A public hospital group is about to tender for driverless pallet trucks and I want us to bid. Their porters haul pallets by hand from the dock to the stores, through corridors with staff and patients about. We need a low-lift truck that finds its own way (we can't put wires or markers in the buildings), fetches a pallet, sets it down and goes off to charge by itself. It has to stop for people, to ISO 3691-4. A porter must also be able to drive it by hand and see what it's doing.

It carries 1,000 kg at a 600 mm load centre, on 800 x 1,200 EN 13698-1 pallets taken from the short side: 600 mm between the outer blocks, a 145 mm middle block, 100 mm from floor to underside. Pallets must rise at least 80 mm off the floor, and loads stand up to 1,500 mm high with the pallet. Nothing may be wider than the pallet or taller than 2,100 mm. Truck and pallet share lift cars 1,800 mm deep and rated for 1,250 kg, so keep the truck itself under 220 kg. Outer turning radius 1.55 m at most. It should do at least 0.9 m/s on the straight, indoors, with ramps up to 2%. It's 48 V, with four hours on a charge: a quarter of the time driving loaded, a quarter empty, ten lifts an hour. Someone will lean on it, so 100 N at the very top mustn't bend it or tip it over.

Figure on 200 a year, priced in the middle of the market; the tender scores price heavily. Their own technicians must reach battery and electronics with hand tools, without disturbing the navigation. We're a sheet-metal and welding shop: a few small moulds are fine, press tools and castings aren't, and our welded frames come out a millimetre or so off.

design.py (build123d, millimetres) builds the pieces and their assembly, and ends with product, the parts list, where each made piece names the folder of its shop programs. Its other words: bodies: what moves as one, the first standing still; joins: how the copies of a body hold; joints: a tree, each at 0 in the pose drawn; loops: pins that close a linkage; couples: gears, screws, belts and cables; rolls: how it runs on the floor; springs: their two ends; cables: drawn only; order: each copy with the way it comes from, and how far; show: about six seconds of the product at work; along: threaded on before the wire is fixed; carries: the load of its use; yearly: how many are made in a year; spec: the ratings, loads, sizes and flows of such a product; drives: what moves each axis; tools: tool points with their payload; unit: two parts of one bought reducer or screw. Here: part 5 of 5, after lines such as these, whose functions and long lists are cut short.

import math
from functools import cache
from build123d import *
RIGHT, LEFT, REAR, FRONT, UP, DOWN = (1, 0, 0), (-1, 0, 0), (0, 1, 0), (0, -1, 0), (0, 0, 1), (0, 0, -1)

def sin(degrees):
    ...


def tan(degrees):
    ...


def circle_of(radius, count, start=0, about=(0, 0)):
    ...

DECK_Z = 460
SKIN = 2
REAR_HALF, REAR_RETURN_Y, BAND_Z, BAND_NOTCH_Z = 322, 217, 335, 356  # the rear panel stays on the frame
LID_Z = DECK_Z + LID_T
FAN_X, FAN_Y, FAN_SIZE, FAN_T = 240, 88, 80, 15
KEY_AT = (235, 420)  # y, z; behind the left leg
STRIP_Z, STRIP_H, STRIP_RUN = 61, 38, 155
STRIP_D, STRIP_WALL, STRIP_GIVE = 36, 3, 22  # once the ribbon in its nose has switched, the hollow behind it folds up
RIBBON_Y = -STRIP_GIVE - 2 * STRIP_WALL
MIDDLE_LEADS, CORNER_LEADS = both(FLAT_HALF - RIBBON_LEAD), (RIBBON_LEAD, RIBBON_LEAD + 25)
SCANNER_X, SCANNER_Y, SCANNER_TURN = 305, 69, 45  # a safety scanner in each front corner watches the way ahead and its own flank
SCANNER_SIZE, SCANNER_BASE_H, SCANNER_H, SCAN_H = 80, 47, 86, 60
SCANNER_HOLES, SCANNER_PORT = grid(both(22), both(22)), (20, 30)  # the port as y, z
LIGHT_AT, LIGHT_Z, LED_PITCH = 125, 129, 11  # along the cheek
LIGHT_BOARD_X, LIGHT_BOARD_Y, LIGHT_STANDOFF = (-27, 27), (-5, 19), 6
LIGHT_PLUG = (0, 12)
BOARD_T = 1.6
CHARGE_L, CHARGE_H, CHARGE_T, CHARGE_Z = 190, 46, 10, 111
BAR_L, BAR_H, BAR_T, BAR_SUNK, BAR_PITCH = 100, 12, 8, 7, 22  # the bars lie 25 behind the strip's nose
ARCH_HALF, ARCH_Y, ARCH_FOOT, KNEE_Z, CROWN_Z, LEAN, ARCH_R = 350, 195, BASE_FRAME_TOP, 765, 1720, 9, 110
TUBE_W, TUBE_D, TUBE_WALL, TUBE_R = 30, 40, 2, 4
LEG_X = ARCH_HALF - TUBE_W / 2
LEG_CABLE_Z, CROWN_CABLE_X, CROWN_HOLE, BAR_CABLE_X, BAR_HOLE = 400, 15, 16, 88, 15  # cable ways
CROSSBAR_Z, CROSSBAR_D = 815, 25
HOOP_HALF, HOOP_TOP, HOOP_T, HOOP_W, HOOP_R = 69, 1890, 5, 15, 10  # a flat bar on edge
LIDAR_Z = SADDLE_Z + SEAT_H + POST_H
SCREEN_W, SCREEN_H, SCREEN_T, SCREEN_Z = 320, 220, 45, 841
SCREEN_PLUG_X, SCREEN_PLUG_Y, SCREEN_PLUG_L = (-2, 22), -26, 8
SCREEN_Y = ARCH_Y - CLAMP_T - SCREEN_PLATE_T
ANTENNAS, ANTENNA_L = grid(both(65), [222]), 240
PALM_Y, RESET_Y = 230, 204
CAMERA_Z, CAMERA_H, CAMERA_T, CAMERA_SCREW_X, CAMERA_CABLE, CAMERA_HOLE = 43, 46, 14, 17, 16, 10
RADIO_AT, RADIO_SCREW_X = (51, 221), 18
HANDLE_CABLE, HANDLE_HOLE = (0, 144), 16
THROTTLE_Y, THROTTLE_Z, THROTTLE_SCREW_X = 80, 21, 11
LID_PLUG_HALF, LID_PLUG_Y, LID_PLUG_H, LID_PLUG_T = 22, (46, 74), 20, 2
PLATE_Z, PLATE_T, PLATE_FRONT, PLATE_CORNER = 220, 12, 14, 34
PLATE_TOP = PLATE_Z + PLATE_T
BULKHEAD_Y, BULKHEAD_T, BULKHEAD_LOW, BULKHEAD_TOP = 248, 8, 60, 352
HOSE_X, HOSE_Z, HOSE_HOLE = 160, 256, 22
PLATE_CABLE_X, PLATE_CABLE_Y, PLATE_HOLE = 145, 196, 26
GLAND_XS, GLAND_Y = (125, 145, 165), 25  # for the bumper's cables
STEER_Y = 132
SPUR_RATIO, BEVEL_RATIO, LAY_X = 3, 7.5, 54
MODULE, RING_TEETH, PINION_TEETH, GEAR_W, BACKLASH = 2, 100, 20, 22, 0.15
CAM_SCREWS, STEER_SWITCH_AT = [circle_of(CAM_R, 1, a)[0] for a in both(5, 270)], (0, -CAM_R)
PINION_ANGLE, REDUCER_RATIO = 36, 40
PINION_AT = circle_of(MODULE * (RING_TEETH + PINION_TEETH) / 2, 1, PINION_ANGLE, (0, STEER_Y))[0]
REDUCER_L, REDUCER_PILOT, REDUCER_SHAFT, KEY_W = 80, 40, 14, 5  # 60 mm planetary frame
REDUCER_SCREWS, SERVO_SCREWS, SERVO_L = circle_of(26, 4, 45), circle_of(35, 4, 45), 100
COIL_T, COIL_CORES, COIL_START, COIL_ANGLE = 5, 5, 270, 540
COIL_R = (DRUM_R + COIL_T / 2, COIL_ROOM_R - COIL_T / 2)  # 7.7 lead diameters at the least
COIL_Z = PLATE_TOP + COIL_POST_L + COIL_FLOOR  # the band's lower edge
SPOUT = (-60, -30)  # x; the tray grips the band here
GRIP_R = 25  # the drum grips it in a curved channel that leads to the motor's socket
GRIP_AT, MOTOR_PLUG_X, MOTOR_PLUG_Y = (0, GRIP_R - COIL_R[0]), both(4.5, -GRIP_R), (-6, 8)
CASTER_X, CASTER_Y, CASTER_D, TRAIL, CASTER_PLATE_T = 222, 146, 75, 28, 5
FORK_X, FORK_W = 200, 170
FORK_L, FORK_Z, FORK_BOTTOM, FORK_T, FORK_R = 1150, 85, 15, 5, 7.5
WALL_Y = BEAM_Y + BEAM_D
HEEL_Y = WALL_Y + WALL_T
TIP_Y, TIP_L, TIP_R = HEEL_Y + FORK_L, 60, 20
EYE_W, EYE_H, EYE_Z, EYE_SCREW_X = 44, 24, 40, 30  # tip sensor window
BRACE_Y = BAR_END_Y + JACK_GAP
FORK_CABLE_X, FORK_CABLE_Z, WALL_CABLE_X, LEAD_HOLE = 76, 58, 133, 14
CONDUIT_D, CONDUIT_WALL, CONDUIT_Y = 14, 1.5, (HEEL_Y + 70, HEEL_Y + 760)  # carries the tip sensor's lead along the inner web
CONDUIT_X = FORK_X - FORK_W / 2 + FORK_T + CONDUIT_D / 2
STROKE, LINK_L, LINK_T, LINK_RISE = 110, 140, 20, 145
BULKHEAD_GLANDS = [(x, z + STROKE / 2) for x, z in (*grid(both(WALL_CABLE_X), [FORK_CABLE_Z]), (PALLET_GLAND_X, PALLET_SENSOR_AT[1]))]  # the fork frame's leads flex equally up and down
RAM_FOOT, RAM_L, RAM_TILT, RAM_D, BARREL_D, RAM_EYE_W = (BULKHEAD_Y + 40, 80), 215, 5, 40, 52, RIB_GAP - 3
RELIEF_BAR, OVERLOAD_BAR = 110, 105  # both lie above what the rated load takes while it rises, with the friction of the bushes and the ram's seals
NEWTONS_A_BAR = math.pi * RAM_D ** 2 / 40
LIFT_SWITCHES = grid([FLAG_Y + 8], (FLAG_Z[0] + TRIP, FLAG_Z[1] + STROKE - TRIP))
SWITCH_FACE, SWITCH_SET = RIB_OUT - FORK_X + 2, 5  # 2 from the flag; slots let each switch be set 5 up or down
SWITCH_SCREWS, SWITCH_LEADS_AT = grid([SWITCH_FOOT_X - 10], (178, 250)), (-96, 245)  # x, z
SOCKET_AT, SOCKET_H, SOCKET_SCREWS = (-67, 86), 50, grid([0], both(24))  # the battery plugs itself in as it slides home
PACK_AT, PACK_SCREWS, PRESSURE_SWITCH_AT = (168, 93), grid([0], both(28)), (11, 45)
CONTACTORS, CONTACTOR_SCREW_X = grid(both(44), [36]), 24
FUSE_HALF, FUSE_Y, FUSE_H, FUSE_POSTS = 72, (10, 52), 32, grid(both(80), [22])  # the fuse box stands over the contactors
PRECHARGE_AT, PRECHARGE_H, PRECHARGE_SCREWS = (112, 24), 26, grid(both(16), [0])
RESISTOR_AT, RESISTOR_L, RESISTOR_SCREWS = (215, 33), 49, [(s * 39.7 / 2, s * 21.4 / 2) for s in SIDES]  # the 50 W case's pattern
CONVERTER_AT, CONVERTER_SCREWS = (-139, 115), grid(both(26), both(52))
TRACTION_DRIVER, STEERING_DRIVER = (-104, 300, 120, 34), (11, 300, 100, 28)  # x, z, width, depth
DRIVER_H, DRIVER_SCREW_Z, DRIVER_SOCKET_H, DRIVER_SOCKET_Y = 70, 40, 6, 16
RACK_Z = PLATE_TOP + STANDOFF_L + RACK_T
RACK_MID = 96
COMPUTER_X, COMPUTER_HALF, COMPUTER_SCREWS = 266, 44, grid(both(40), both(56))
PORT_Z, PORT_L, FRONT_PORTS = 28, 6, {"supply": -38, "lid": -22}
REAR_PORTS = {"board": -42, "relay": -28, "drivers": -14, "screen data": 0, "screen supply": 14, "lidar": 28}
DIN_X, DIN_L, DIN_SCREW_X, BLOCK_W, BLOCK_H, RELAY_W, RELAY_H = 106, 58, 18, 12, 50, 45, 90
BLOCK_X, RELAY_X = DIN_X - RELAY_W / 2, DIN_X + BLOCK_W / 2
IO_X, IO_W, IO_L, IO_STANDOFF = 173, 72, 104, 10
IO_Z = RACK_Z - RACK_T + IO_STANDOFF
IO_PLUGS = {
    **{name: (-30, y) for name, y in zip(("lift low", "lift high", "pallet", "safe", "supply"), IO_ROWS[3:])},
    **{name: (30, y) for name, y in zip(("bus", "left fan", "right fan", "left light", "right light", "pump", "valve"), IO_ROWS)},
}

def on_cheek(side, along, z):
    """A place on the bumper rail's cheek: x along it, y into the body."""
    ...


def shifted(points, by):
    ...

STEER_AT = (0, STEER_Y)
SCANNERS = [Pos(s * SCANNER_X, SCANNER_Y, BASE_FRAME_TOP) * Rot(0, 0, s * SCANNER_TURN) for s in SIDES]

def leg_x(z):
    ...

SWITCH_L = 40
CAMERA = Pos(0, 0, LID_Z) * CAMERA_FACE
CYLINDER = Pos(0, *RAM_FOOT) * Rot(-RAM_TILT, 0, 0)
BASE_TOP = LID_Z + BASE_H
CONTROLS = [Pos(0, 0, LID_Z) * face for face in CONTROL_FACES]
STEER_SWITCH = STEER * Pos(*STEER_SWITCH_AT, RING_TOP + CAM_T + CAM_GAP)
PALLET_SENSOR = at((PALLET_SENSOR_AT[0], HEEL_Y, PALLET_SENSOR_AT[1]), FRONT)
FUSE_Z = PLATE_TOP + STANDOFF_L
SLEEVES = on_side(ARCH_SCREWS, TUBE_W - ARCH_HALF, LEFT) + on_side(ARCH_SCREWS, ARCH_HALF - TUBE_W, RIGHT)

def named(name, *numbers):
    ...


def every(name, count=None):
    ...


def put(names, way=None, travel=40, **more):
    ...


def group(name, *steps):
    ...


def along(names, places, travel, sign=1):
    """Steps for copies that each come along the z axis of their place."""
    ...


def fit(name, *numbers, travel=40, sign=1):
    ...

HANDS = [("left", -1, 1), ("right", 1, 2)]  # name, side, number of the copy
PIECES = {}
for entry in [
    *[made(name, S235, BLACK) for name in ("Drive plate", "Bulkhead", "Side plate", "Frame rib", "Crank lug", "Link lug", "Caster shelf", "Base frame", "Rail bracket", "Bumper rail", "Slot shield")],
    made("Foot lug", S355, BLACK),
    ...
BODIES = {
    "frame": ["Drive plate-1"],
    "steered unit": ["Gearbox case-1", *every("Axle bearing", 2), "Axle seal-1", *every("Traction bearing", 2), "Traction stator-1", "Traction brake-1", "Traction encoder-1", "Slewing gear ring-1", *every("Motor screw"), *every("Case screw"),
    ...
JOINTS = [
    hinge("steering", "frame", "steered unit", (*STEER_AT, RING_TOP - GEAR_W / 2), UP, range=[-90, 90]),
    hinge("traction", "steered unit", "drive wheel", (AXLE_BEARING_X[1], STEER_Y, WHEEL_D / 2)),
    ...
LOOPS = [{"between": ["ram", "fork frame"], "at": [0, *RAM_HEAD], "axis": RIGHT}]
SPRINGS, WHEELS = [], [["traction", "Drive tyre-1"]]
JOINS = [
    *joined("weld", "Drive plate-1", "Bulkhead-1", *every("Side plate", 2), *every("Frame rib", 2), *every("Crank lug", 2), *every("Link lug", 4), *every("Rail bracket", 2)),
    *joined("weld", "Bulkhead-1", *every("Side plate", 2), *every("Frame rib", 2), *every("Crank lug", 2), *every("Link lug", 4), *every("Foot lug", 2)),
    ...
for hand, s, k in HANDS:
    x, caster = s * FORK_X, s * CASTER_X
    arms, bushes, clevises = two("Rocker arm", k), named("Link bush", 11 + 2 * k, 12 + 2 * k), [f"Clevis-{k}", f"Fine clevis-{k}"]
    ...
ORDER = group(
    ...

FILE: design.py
    put("Power pack-1", UP, 130), fit("Pack screw"), put(every("Contactor", 2), UP, 130), fit("Contactor screw", travel=70),
    [put(f"Safety scanner-{k}", path=[[s * (CASTER_X - SCANNER_X), CASTER_Y - SCANNER_Y, 0], [0, 0, -115]]) for _, s, k in HANDS], fit("Scanner screw"),
    [put([f"Caster {part}-{k}" for part in ("plate", "fork", "arm", "wheel", "spring")], DOWN, 160) for _, _, k in HANDS], fit("Caster screw"),
    put("Battery tray-1", UP, 130), fit("Tray screw"), put("Battery socket-1", UP, 130), fit("Socket screw", travel=60),
    put(every("Coil post", 3), UP, 130), put("Cable tray-1", UP, 80), fit("Coil screw"), put("Cable drum-1", UP, 60), fit("Drum washer"), fit("Drum screw"),
    group("electronics", put("Electronics plate-1"), fit("Board standoff", sign=-1), fit("Rail nut"), fit("Computer nut"), put("DIN rail-1", UP), fit("Rail screw"),
          put("Safety relay-1", LEFT, 60), put("Terminal block-1", LEFT),
          put("IO board-1", UP), fit("Board screw"), put("Computer-1", UP), fit("Computer screw")),
    put(every("Standoff", 6), UP, 130), put("@electronics", UP, 80), put("Fuse holder-1", UP, 80), fit("Plate screw"), put("Hood post-1", LEFT), put("Hood post-2", RIGHT),
    group("screen", put(["Screen-1", "Screen glass-1"]), put("Screen plate-1", REAR), fit("Screen screw")),
    group("arch", put("Arch-1"), along(every("Arch sleeve", len(SLEEVES)), SLEEVES, 40), put("Crossbar-1", FRONT),
          group("saddle", put("Saddle-1"), fit("Seat nut")), put("@saddle", UP), put("Lidar guard-1", UP), put(every("Guard foot", 2), FRONT), put("Cable bush-1", DOWN), put("Lidar seat-1", FRONT, 100), fit("Seat screw"), put(every("Lidar post", 4), UP),
          put(["Lidar base-1", "Lidar hood-1"], path=[[0, 0, 13], [0, -120, 0]]), fit("Lidar screw", travel=50),
          put(named("Clamp half", 1, 2), FRONT), put(named("Clamp half", 3, 4), REAR), put("@screen", FRONT), fit("Clamp washer"), fit("Clamp screw", travel=50)),
    group("antenna base", put("Antenna base-1"), along(["Pallet camera-1"], [CAMERA], 20), fit("Camera screw"), put(every("Camera nut"), path=[list(CAMERA.z_axis.direction * -10), [0, 0, -50]]),
          put(every("Antenna", 2), UP), fit("Antenna nut"), put("Reset button-1", UP), fit("Reset nut", travel=75), put("Palm button-1", UP, 50), put("Panel nut-2", DOWN, 75)),
    put("@arch", UP, 420), put(every("Leg shim", 2), REAR, 90), fit("Arch screw", travel=50), put("Leg grommet-1", LEFT, 20),
    group("hood", put("Shell-1"), put("Deck-1", UP, 100), fit("Lid nut", 1, 2), fit("Door nut"), put(every("Fan", 2), DOWN), put(every("Fan guard", 2), UP), fit("Fan screw"),
          put(every("Wire guard", 2), DOWN), fit("Fan nut")),
    put("@hood", FRONT, 310), fit("Shell screw"), fit("Side screw"),
    group("handle", put("Handle-1"), [step for k, (name, place) in enumerate(zip(("Enable button-1", "Thumb stick-1"), CONTROLS), 1)
                                      for step in (*along([name], [place], 25), put(f"Control nut-{k}", path=[list(place.z_axis.direction * -17), [0, 0, -55]]))]),
    group("lid", put("Lid-1"), fit("Cover nut"), put("Lid grommet-1", UP), put("Radio-1", UP), fit("Radio screw"), put(["Throttle case-1", "Thumb wheels-1"], UP), put("Lid plug-1", DOWN), fit("Throttle screw"),
          put("@antenna base", UP), fit("Base screw", travel=80), put("@handle", UP, 80), put("Handle hood-1", UP), fit("Handle screw", travel=80)),
    put("@lid", path=[[0, 0, LID_PLUG_H + 2], [0, 270, 0]]), fit("Lid screw"),
    put("Battery-1", LEFT, 300), fit("Battery screw"), put("Battery door-1", LEFT), fit("Door screw"),
)["steps"]


def laid(radius, *corners, on="frame"):
    """Points and directions along straight runs whose corners are rounded; a fourth number gives a corner a radius of its own."""
    points = [Vector(*c[:3]) for c in corners]
    ways = [(b - a).normalized() for a, b in zip(points, points[1:])]
    stations = [(points[0], ways[0])]
    for corner, point, before, after in zip(corners[1:], points[1:], ways, ways[1:]):
        reach = max((corner[3] if len(corner) > 3 else radius) * tan(before.get_angle(after) / 2), 2)
        stations += [(point - before * reach, before), (point + after * reach, after)]
    stations.append((points[-1], ways[-1]))
    return [[on, [round(c, 1) for c in p], [round(c, 3) for c in w]] for p, w in stations]


def cable(d, finish, *corners, first=(), last=()):
    return {"d": d, "finish": finish, "through": [*first, *laid(3.5 * d, *corners), *last]}


def drop(x, y, top, bottom):
    return (x, y, top), (x, y, bottom)


def plug(name, top):
    """Down from the height top into a socket of the IO board."""
    return drop(*shifted([IO_PLUGS[name]], (IO_X, RACK_MID))[0], top, IO_Z + BOARD_T)


def relay(dx, dy, top):
    return drop(RELAY_X + dx, RACK_MID + dy, top, RACK_Z + RELAY_H - 25)

def precharge(dx, dy, top):
    return drop(PRECHARGE_AT[0] + dx, PRECHARGE_AT[1] + dy, top, PLATE_TOP + PRECHARGE_H)


def resistor(s, top):
    return drop(RESISTOR_AT[0] + s * (RESISTOR_L / 2 + 4), RESISTOR_AT[1], top, PLATE_TOP + 11)


def terminal(dy, top):
    return drop(BLOCK_X, RACK_MID + dy, top, RACK_Z + BLOCK_H - 25)


def driver(x, top, y=BULKHEAD_Y - DRIVER_SOCKET_Y):
    return drop(x, y, top, TRACTION_DRIVER[1] + DRIVER_H / 2 + DRIVER_SOCKET_H)


def port(name, reach=24):
    """Straight into a socket of the computer."""
    s, dx = (1, REAR_PORTS[name]) if name in REAR_PORTS else (-1, FRONT_PORTS[name])
    return [(COMPUTER_X + dx, RACK_MID + s * (COMPUTER_HALF + PORT_L + out), RACK_Z + PORT_Z) for out in (reach, 0)]


def fused(x, z, y=77):
    """Out of the fuse box's rear face."""
    return (x, FUSE_Y[1], z), (x, y, z)


def through_plate(s, dx, dy, low, high):
    return drop(s * PLATE_CABLE_X + dx, PLATE_CABLE_Y + dy, low, high)


def through_bulkhead(gland, to):
    x, z = gland
    return (x, BULKHEAD_Y + BULKHEAD_T, z), (x, to, z)


def converter_lead(dx, dy, top):
    x = dx - PLATE_CABLE_X
    return (x, CONVERTER_AT[1] + 46 + PORT_L, PLATE_Z - 20), *through_plate(-1, dx, dy, PLATE_Z - 20, top)


def down_the_leg(dy, name):
    corner = port(name)[0]
    return (LEG_X, ARCH_Y + dy, KNEE_Z, ARCH_R), (LEG_X + 4, ARCH_Y + dy, LEG_CABLE_Z - 3), (corner[0], ARCH_Y + dy, LEG_CABLE_Z - 3), *port(name)


def screen_lead(plug_x, low, dy, name):
    x, y, z = plug_x, SCREEN_Y + SCREEN_PLUG_Y, SCREEN_Z - SCREEN_H / 2 - SCREEN_PLUG_L
    return cable(4, SHEATH, *drop(x, y, z, low), (62, 175 + dy, low + 8), (BAR_CABLE_X - 2, ARCH_Y + dy, 748), (BAR_CABLE_X - 2, ARCH_Y + dy, CROSSBAR_Z + 3), (leg_x(CROSSBAR_Z), ARCH_Y + 2 * dy, CROSSBAR_Z + 3),
                 *down_the_leg(2 * dy, name))


def fork_lead(s, *rest):
    x, gap, conduit, z, socket = s * WALL_CABLE_X, s * (FORK_X - FORK_CABLE_X), s * CONDUIT_X, FORK_CABLE_Z, TIP_Y - 35 - PORT_L
    inside = laid(14, (s * FORK_X, socket, EYE_Z), (s * FORK_X, socket - 16, EYE_Z), (gap, BRACE_Y + 30, z), (gap, CONDUIT_Y[1] + 32, z), (conduit, CONDUIT_Y[1] + 6, z),
                  (conduit, CONDUIT_Y[0] - 6, z), (x, HEEL_Y + 30, z), (x, WALL_Y - 2, z), on="fork frame")
    return cable(4, SHEATH, *through_bulkhead(BULKHEAD_GLANDS[s > 0], 202), *rest, first=inside)


def pallet_lead(*rest):
    socket = laid(14, *[tuple((PALLET_SENSOR * Pos(0, 0, SWITCH_L + out)).position) for out in (0, 4)], on="fork frame")
    return cable(4, SHEATH, *through_bulkhead(BULKHEAD_GLANDS[2], 211), *rest, first=socket)


def lift_switch_lead(k, y, *rest):
    """Through the bulkhead, and along its foot to the right."""
    (switch_y, z), (x, low) = LIFT_SWITCHES[k], SWITCH_LEADS_AT
    x += 2 if k else -2
    return cable(3, SHEATH, (SWITCH_FACE + SWITCH_L, switch_y, z), *drop(x, switch_y, z, low), (x, y, low), *rest)


def scanner_lead(s, *rest):
    """From the inboard port, under the scan plane and round the slot shield."""
    ends = [tuple((SCANNERS[s > 0] * Pos(-s * (SCANNER_SIZE / 2 + PORT_L + out), *SCANNER_PORT)).position) for out in (0, 14)]
    return cable(5, SHEATH, *ends, (s * 107, *ends[1][1:]), *rest)


def behind_rail(s, along, z, *depths):
    return [tuple((on_cheek(s, along, z) * Pos(0, depth, 0)).position) for depth in depths]


def light_lead(s, top, *rest):
    socket, z = LIGHT_STANDOFF + BOARD_T, LIGHT_Z + LIGHT_PLUG[1]
    return cable(3, SHEATH, *behind_rail(s, LIGHT_AT, z, socket, socket + 18), *drop(s * GLAND_XS[2], GLAND_Y, z, top), *rest)


def ribbon_link(s):
    x = s * MIDDLE_LEADS[1]
    return cable(3, SHEATH, *behind_rail(s, CORNER_LEADS[0], STRIP_Z, RIBBON_Y, 11), (x, 16, STRIP_Z), (x, SKIN + RIBBON_Y, STRIP_Z))


def motor_lead(core, finish, *rest):
    """One core of the band, counted from below. Steering winds the coil toward the drum or lets it out toward the tray's wall, 90 degrees either way, and doesn't twist it."""
    z = COIL_Z + (core + 0.5) * COIL_T
    point = lambda a: Vector(*circle_of(COIL_R[0] + (COIL_R[1] - COIL_R[0]) * sin(90 * a / COIL_ANGLE) ** 2, 1, COIL_START + a, STEER_AT)[0], z)
    gripped = shifted([(-GRIP_R, MOTOR_PLUG_Y[0]), (-GRIP_R, -COIL_R[0]), (0, -COIL_R[0])], STEER_AT)
    stations = laid(GRIP_R, *[(*p, z) for p in gripped], on="steered unit")[:-1]
    for on, angles in (("steered unit", range(45, 226, 45)), ("frame", range(360, COIL_ANGLE, 45))):
        stations += [[on, [round(c, 1) for c in point(a)], [round(c, 3) for c in (point(a + 0.1) - point(a)).normalized()]] for a in angles]
    return cable(COIL_T, finish, tuple(point(COIL_ANGLE)), *rest, first=stations)


def phase_lead(core):
    z = COIL_Z + (core + 0.5) * COIL_T
    return motor_lead(core, POWER, (SPOUT[0] - 14, SPOUT_Y, z), *driver(-104 - 12 * core, z))


def lead_to_relay(core, finish, x, top, *rest):
    """Up from the spout, and back over the tray."""
    return motor_lead(core, finish, *drop(x, SPOUT_Y, COIL_Z + (core + 0.5) * COIL_T, top), *rest)


def under_lid(d, x, *start):
    """Down through the lid, and along its underside to the lid plug."""
    return cable(d, SHEATH, *start, (x, LID_PLUG_Y[1] + 25, LID_LEAD_Z), (x, LID_PLUG_Y[1], LID_LEAD_Z))


def behind_control(k):
    return [tuple((CONTROLS[k] * Pos(0, 0, z)).position) for z in (-18, -31)]


def lid_loop(y, x, low, *rest):
    """It hangs slack, so that the lid can be raised at the front and unplugged."""
    return cable(5, SHEATH, (-LID_PLUG_HALF, y, DECK_Z - 11), *drop(x, y, DECK_Z - 11, low), *rest)


SHEATH, PLUS, MINUS, POWER, FEEDBACK = "black rubber", "#b3261e plastic", "#1b1b1f plastic", "#e07818 plastic", "#2f8f4a plastic"
SOCKET_TOP, STUD_Z, FUSE_TOP, LID_LEAD_Z = PLATE_TOP + SOCKET_H, PLATE_TOP + 60, FUSE_Z + FUSE_H, DECK_Z - 8
MAIN, PUMP = CONTACTORS
LANE_X, DRIVER_FRONT, SPOUT_Y = -69.5, BULKHEAD_Y - TRACTION_DRIVER[3], STEER_Y + COIL_R[1]  # the lane lies between battery and motor
CROWN = CROWN_Z - TUBE_W / 2
PRESSURE_X, PRESSURE_Z = shifted([PRESSURE_SWITCH_AT], (PACK_AT[0], PLATE_TOP))[0]

# Supply rails
#   the key switch works the battery's own discharge switch: with the key off, every rail below but the charge rail is cut off
#   48 V, 40 A, 92 A peak, 10 mm2: battery > its socket > fuse 70 A > main contactor (Contactor-1) > switched bus of the fuse box; all returns end on its negative busbar
#     switched bus > traction driver (20 A, 60 A peak), 10 mm2; > fuse 20 A > steering driver (6 A, 18 A peak), 2 x 2.5 mm2; > fuse 25 A > pump contactor (Contactor-2) > pump (14 A), 4 mm2
#   48 V, 0.5 A precharge, 0.75 mm2: battery > fuse 2 A > precharge relay > resistor (29 W into a short) > switched bus. To start, the safety relay closes it for 2 s at most,
#     and closes the main contactor only if the drivers report their capacitors full by then. After a stop both are open, and the bus is dead
#   48 V, 15 A charge, 4 mm2: bumper bars > fuse 20 A > the battery's own charge switch, dead until the charger is seen
#   24 V, 5.3 A, 1.5 mm2: battery > fuse 7.5 A > converter > terminal block, with a lead each to the IO board (1.3 A), the safety relay with scanners, encoder, coils and brake (1.4 A),
#     the drivers' logic (0.2 A) and the computer, which feeds lidar, screen, camera, radio and handle (2.4 A)
#   brake 24 V, 0.6 A: the safety relay's supply > its first pair of force-guided contacts in series > brake coil. The driver can only ask for release, over CAN
#   safe 24 V, 0.8 A: the IO board's fuse > the safety relay's second pair of contacts in series > back to the board; it alone feeds the lowering valve and the pump contactor's coil
# Loads and inputs
#   traction motor: traction driver, the band's three orange cores, 2.5 mm2 and screened; brake: safety relay, black core, 2 x 0.5 mm2 and earth; safety encoder: safety relay, green core
#   the relay checks the encoder's sine against its cosine and passes both on to the driver. Steering motor (4 x 0.75 mm2) and encoder: steering driver, orange and green leads
#   main contactor's and precharge relay's coils and both channels of safe torque off: the safety relay's 2 A outputs
#   the scanners' field sets: its signal outputs, as two complementary pairs on four cores of each scanner's lead
#   pump contactor's coil, lowering valve, both fans and both lights: switched outputs of the IO board; lift switches and pallet sensor: its inputs
#   IO board, safety relay, drivers, battery and handle talk to the computer over CAN. By hand, the thumb wheels drive and the thumb stick steers, lifts and lowers while the enable button is held
# Stop circuit
#   palm button, enable, reset, both scanners, both tip sensors, the three ribbons in a chain with an end resistor, safety encoder, steering switch, pressure switch
#     and the main contactor's mirror contact: inputs of the safety relay, each on cores of its own
#   it drops the main contactor, the drivers' torque, the brake's 24 V and the safe 24 V; the brake closes, the pump stops and the lowering valve shuts
#   it also holds the speed to what each guard can stop with 1200 kg: 1.05 m/s ahead only while the steering switch is on, with scanner fields of 0.8 m ahead and 0.2 m along both flanks;
#     0.3 m/s in turns, forks first and by hand, with fields of 0.3 m ahead and along both flanks; 0.15 m/s onto the charger on the strips alone
#   once the pressure switch has tripped, it allows nothing but lowering
# Sheathed cables are multi-core and carry their own return. The mast's leads are drawn in M8 plug first, before bush and grommet; the fork leads end in ferrules. Plug bodies and ties are left out
CABLES = [
    # 48 V
    *[cable(d, colour, (LANE_X + 2, y, SOCKET_TOP), *fused(LANE_X + 2, z, y)[::-1]) for d, colour, y, z in ((7, PLUS, 77, 341), (7, MINUS, 86, 350), (5, PLUS, 94, 358))],
    *[cable(d, PLUS, *fused(x, 342), (x, 77, STUD_Z), (x, MAIN[1] + 6, STUD_Z)) for d, x in ((7, MAIN[0] - 10), (7, MAIN[0] + 10), (5, PUMP[0] - 10))],
    cable(7, PLUS, *fused(-58, 355, 140), (-54, 185, 326), (-54, DRIVER_FRONT, 326)),
    cable(7, MINUS, *fused(-48, 355, 72), (-54, 110, 342), (-54, 170, 312), (-54, DRIVER_FRONT, 312)),
    cable(8, SHEATH, *drop(-62, 32, FUSE_TOP, 402), (-62, BULKHEAD_Y - DRIVER_SOCKET_Y, 402), *driver(-6, 402)),
    cable(5, PLUS, (PUMP[0] + 14, PUMP[1] - 4, STUD_Z), (76, 10, STUD_Z), (206, 14, 298), (206, 43, 298)),
    cable(5, MINUS, (FUSE_HALF, 16, 348), *drop(228, 18, 348, 298), (228, 43, 298)),
    cable(2.4, PLUS, (FUSE_HALF, PRECHARGE_AT[1], 343), *precharge(-7, 0, 343)),
    cable(2.4, PLUS, *precharge(7, 4, 274)[::-1], *resistor(-1, 274)),
    cable(2.4, PLUS, *resistor(1, 324)[::-1], (140, RESISTOR_AT[1], 324), *drop(119, PRECHARGE_AT[1], 324, 348), (FUSE_HALF, PRECHARGE_AT[1], 348)),
    *[cable(5, colour, (-20, 14, CHARGE_Z + v), (x, 14, CHARGE_Z + v), (x, GLAND_Y, z), *drop(-gland, GLAND_Y, z, top), (-FUSE_HALF, GLAND_Y, top))
      for colour, v, x, z, gland, top in ((PLUS, BAR_PITCH / 2, -58, 186, GLAND_XS[0], 346), (MINUS, -BAR_PITCH / 2, -68, 176, GLAND_XS[1], 356))],
    cable(5, SHEATH, *converter_lead(6, -2, 410), (-62, 190, 410), *drop(-62, 20, 410, FUSE_TOP)),
    # motors
    *[phase_lead(core) for core in range(3)],
    lead_to_relay(3, SHEATH, -85, 429, (-30, 165, 429), (50, 132.5, 425), *relay(-8, 36.5, 425)),  # brake
    lead_to_relay(4, FEEDBACK, -78, 423, (-30, 165, 423), (50, 132.5, 419), *relay(-17, 36.5, 419)),  # encoder
    *[cable(d, colour, *drop(PINION_AT[0], PINION_AT[1] + dy, PLATE_TOP + REDUCER_L + SERVO_L + 6, 443), *driver(x, 443)) for d, colour, dy, x in ((7, POWER, -12, 27), (5, FEEDBACK, 12, 38))],
    cable(10, SHEATH, (HOSE_X, PACK_AT[1] + 60, HOSE_Z), (HOSE_X, 294, HOSE_Z), (110, 294, 195), (95, 291, RAM_FOOT[1] + 34), (55, 291, RAM_FOOT[1] + 34),
          last=[["barrel", [round(c, 1) for c in (CYLINDER * Pos(40, 0, 34)).position], list(LEFT)]]),
    # 24 V and data
    cable(6, SHEATH, *converter_lead(-1, -6, 437), (-10, 186, 437), *terminal(30, 437)),
    cable(3, SHEATH, (42 - REAR_HALF, *KEY_AT), (-200, *KEY_AT), (-185, 170, 432), *drop(-74, 100, 432, SOCKET_TOP)),
    cable(4, SHEATH, *terminal(-44, 378)[::-1], (BLOCK_X + 8, 28, 378), (200, 34, 372), *port("supply", 16)),
    cable(4, SHEATH, *terminal(-37, 430)[::-1], *plug("supply", 430)),
    cable(4, SHEATH, *terminal(-30, 416)[::-1], *relay(2, -30, 416)),
    cable(4, SHEATH, *terminal(43, 426)[::-1], *driver(3, 426)),
    cable(6, SHEATH, *driver(-15, 364)[::-1], *driver(-68, 364)),  # logic supply, safe torque off, CAN and the encoder's signal
    cable(3, SHEATH, *plug("bus", 385)[::-1], (203, 168, 385), *port("board", 16)),
    cable(4, SHEATH, *port("drivers", 30)[::-1], (150, 241, 362), *driver(18, 362, 241)),
    cable(3, SHEATH, *drop(LANE_X + 2, 101, SOCKET_TOP, 298), (-54, 170, 298), (-54, DRIVER_FRONT, 298)),
    cable(6, SHEATH, *drop(CROWN_CABLE_X, ARCH_Y, LIDAR_Z - 12, CROWN), (leg_x(CROWN), ARCH_Y, CROWN, ARCH_R), *down_the_leg(0, "lidar")),
    screen_lead(SCREEN_PLUG_X[0], 686, -3, "screen supply"),
    screen_lead(SCREEN_PLUG_X[1], 694, 3, "screen data"),
    # lid
    under_lid(4, 12, (RADIO_AT[0] - 25, 212, LID_Z + 17), *drop(10, 212, LID_Z + 17, LID_LEAD_Z)),
    under_lid(4, -19, tuple((CAMERA * Pos(0, CAMERA_CABLE, 0)).position), (0, 244, 488), *drop(-19, 222, 484, LID_LEAD_Z)),
    under_lid(4, -12, *drop(-6, PALM_Y - 4, BASE_TOP - 42, LID_LEAD_Z)),
    under_lid(3, -6, *drop(-2, RESET_Y + 3, BASE_TOP - 18, LID_LEAD_Z), (-4, 170, LID_LEAD_Z)),
    under_lid(4, 0, (12, THROTTLE_Y + 14, LID_Z + 16), (12, 122, LID_Z + 16), *drop(HANDLE_CABLE[0], HANDLE_CABLE[1] - 2, LID_Z + 16, LID_LEAD_Z - 6)),
    under_lid(2.5, 6, *behind_control(0), *drop(HANDLE_CABLE[0] + 1, HANDLE_CABLE[1] + 2.5, LID_Z + 26, LID_LEAD_Z - 11), (7, 124, LID_LEAD_Z - 11)),  # enable, two channels
    cable(2, SHEATH, *behind_control(1), (-10, 118, LID_Z + 26), (-10, THROTTLE_Y + 14, LID_Z + 26)),
    cable(2, SHEATH, (ANTENNAS[1][0], ANTENNAS[1][1], LID_Z + 20), (*ANTENNAS[1], BASE_TOP - 11)),
    cable(2, SHEATH, *drop(36, 212, LID_Z + 20, 500), (-30, 213, 500), *drop(*ANTENNAS[0], 500, BASE_TOP - 11)),
    lid_loop(52, -50, 376, (30, 34, 376), (100, 17, 376), *port("lid", 22)),
    # stop circuit
    lid_loop(62, -42, 400, (20, 52, 400), (60, 52, 422), *relay(-16, -44, 422)),
    ribbon_link(-1),
    ribbon_link(1),
    cable(3, SHEATH, *behind_rail(1, CORNER_LEADS[1], STRIP_Z, RIBBON_Y, 18), *drop(GLAND_XS[1], GLAND_Y, STRIP_Z, 420), *relay(16, -44, 420)),
    scanner_lead(-1, *through_plate(-1, -6.5, -0.5, 150, 443), (0, 194, 443), *relay(0, 30, 443)),
    scanner_lead(1, *through_plate(1, 4, -5, 150, 426), *relay(18, 30, 426)),
    fork_lead(-1, *through_plate(-1, -2.5, 6.5, 145, 432), (-20, 205, 437), (40, 180, 437), *relay(-6, 44, 437)),
    fork_lead(1, *through_plate(1, -4, 4, 190, 420), *relay(8, 43, 420)),
    cable(3, SHEATH, *drop(*shifted([STEER_SWITCH_AT], STEER_AT)[0], STEER_SWITCH.position.Z + SWITCH_L, 284), (10, 61, 284), *drop(62, 59, 284, 436), *relay(-7, -45, 436)),
    cable(3, SHEATH, (PRESSURE_X, PACK_AT[1] + 77, PRESSURE_Z), *drop(PRESSURE_X, 183, PRESSURE_Z, 437), *relay(9, 32, 437)),
    cable(3, SHEATH, *precharge(0, 4, 345)[::-1], *drop(PRECHARGE_AT[0], 36, 365, 414), *relay(0, -38, 414)),  # coil
    cable(4, SHEATH, (MAIN[0], 54, 276), (MAIN[0], 68, 276), *drop(68, 68, 276, 436), *relay(10, -30, 436)),  # coil and mirror contact
    cable(4, SHEATH, *relay(-17, 44, 431)[::-1], *driver(10, 431)),
    cable(3, SHEATH, *relay(8, -37, 412)[::-1], *plug("safe", 412)),
    cable(3, SHEATH, *relay(18, 44, 412)[::-1], (210, 180, 412), *port("relay", 28)),
    # IO board
    cable(3, SHEATH, (PUMP[0], 54, 262), (PUMP[0], 70, 262), *drop(72, 60, 262, 441), *plug("pump", 441)),
    cable(3, SHEATH, (PACK_AT[0], PACK_AT[1] + 77, PLATE_TOP + 72), *drop(PACK_AT[0], 184, PLATE_TOP + 72, 374), *plug("valve", 374)),
    cable(3, SHEATH, (FAN_SIZE / 2 - FAN_X, FAN_Y, 450), (-170, FAN_Y, 450), (-120, 100, 438), (170, 110, 438), (186, 124, 420), *plug("left fan", 420)),
    cable(3, SHEATH, (FAN_X - FAN_SIZE / 2, FAN_Y, 450), *drop(186, FAN_Y, 450, 415), *plug("right fan", 405)),
    light_lead(-1, 427, (160, 34, 427), *plug("left light", 388)),
    light_lead(1, 382, *plug("right light", 382)),
    lift_switch_lead(0, 231, (60, 236, SWITCH_LEADS_AT[1]), *drop(137, 236, SWITCH_LEADS_AT[1], 430), (152, 150, 430), *plug("lift low", 430)),
    lift_switch_lead(1, 235, (60, 241, SWITCH_LEADS_AT[1]), (142, 241, SWITCH_LEADS_AT[1]), *drop(144, 233, 285, 425), (160, 150, 425), *plug("lift high", 425)),
    pallet_lead((-122, 211, 167), *through_plate(-1, 4, 5.5, 188, 252), (-100, 230, 252), (60, 236, 252), *drop(131, 236, 252, 446), (164, 150, 446), *plug("pallet", 446)),
]


product = {
    "name": "Driverless pallet truck with arch mast",
    "yearly": 200,
    "pieces": PIECES,
    "bodies": BODIES,
    "joins": JOINS,
    "joints": JOINTS,
    "loops": LOOPS,
    "springs": SPRINGS,
    "couples": [
        {"follows": "layshaft", "drive": "traction", "ratio": BEVEL_RATIO, "between": ["Gearbox layshaft-1", "Gearbox axle-1"], "unit": True},
        {"follows": "traction rotor", "drive": "layshaft", "ratio": -SPUR_RATIO, "between": ["Gearbox input-1", "Gearbox layshaft-1"], "unit": True},
        {"follows": "steering pinion", "drive": "steering", "ratio": -RING_TEETH / PINION_TEETH, "between": ["Steering pinion-1", "Slewing gear ring-1"]},
        {"follows": "steering rotor", "drive": "steering pinion", "ratio": REDUCER_RATIO, "between": ["Reducer sun-1", "Reducer output-1"], "unit": True},
    ],
    "drives": [
        {"joint": "traction", "by": ["Traction stator-1", "Traction rotor-1"], "rated": 45.9, "peak": 114, "speed": 800, "brake": True},
        {"joint": "steering", "by": ["Steering stator-1", "Steering rotor-1"], "rated": 115, "peak": 280, "speed": 90},
        {"joint": "lift", "by": ["Cylinder barrel-1", "Cylinder ram-1"], "rated": round(OVERLOAD_BAR * NEWTONS_A_BAR), "peak": round(RELIEF_BAR * NEWTONS_A_BAR), "speed": 20, "brake": True},
    ],
    "rolls": {"along": FRONT, "wheels": WHEELS, "driven_by": "traction"},
    "tools": [{"on": "Fork-2", "at": [0, HEEL_Y + 600, FORK_Z], "payload_kg": 1000}],  # the load centre lies between the forks, which share it
    "carries": [{"on": every("Fork", 2), "newtons": 9810}],
    "cables": CABLES,
    "order": ORDER,
    "show": [
        {"move": {"traction": -600}, "seconds": 1.5},
        {"move": {"lift": STROKE}, "seconds": 1.5},
        {"light": True, "move": {"traction": 0}, "seconds": 1.5},
        {"move": {"steering": 90}, "seconds": 0.7},
        {"move": {"steering": 0}, "seconds": 0.7},
        {"move": {"lift": 0}, "seconds": 1},
    ],
    "spec": {"size": [None, TIP_Y + STRIP_D - SKIN, HOOP_TOP], "grams": 180000, "volts": 48, "run_hours": 4},
}
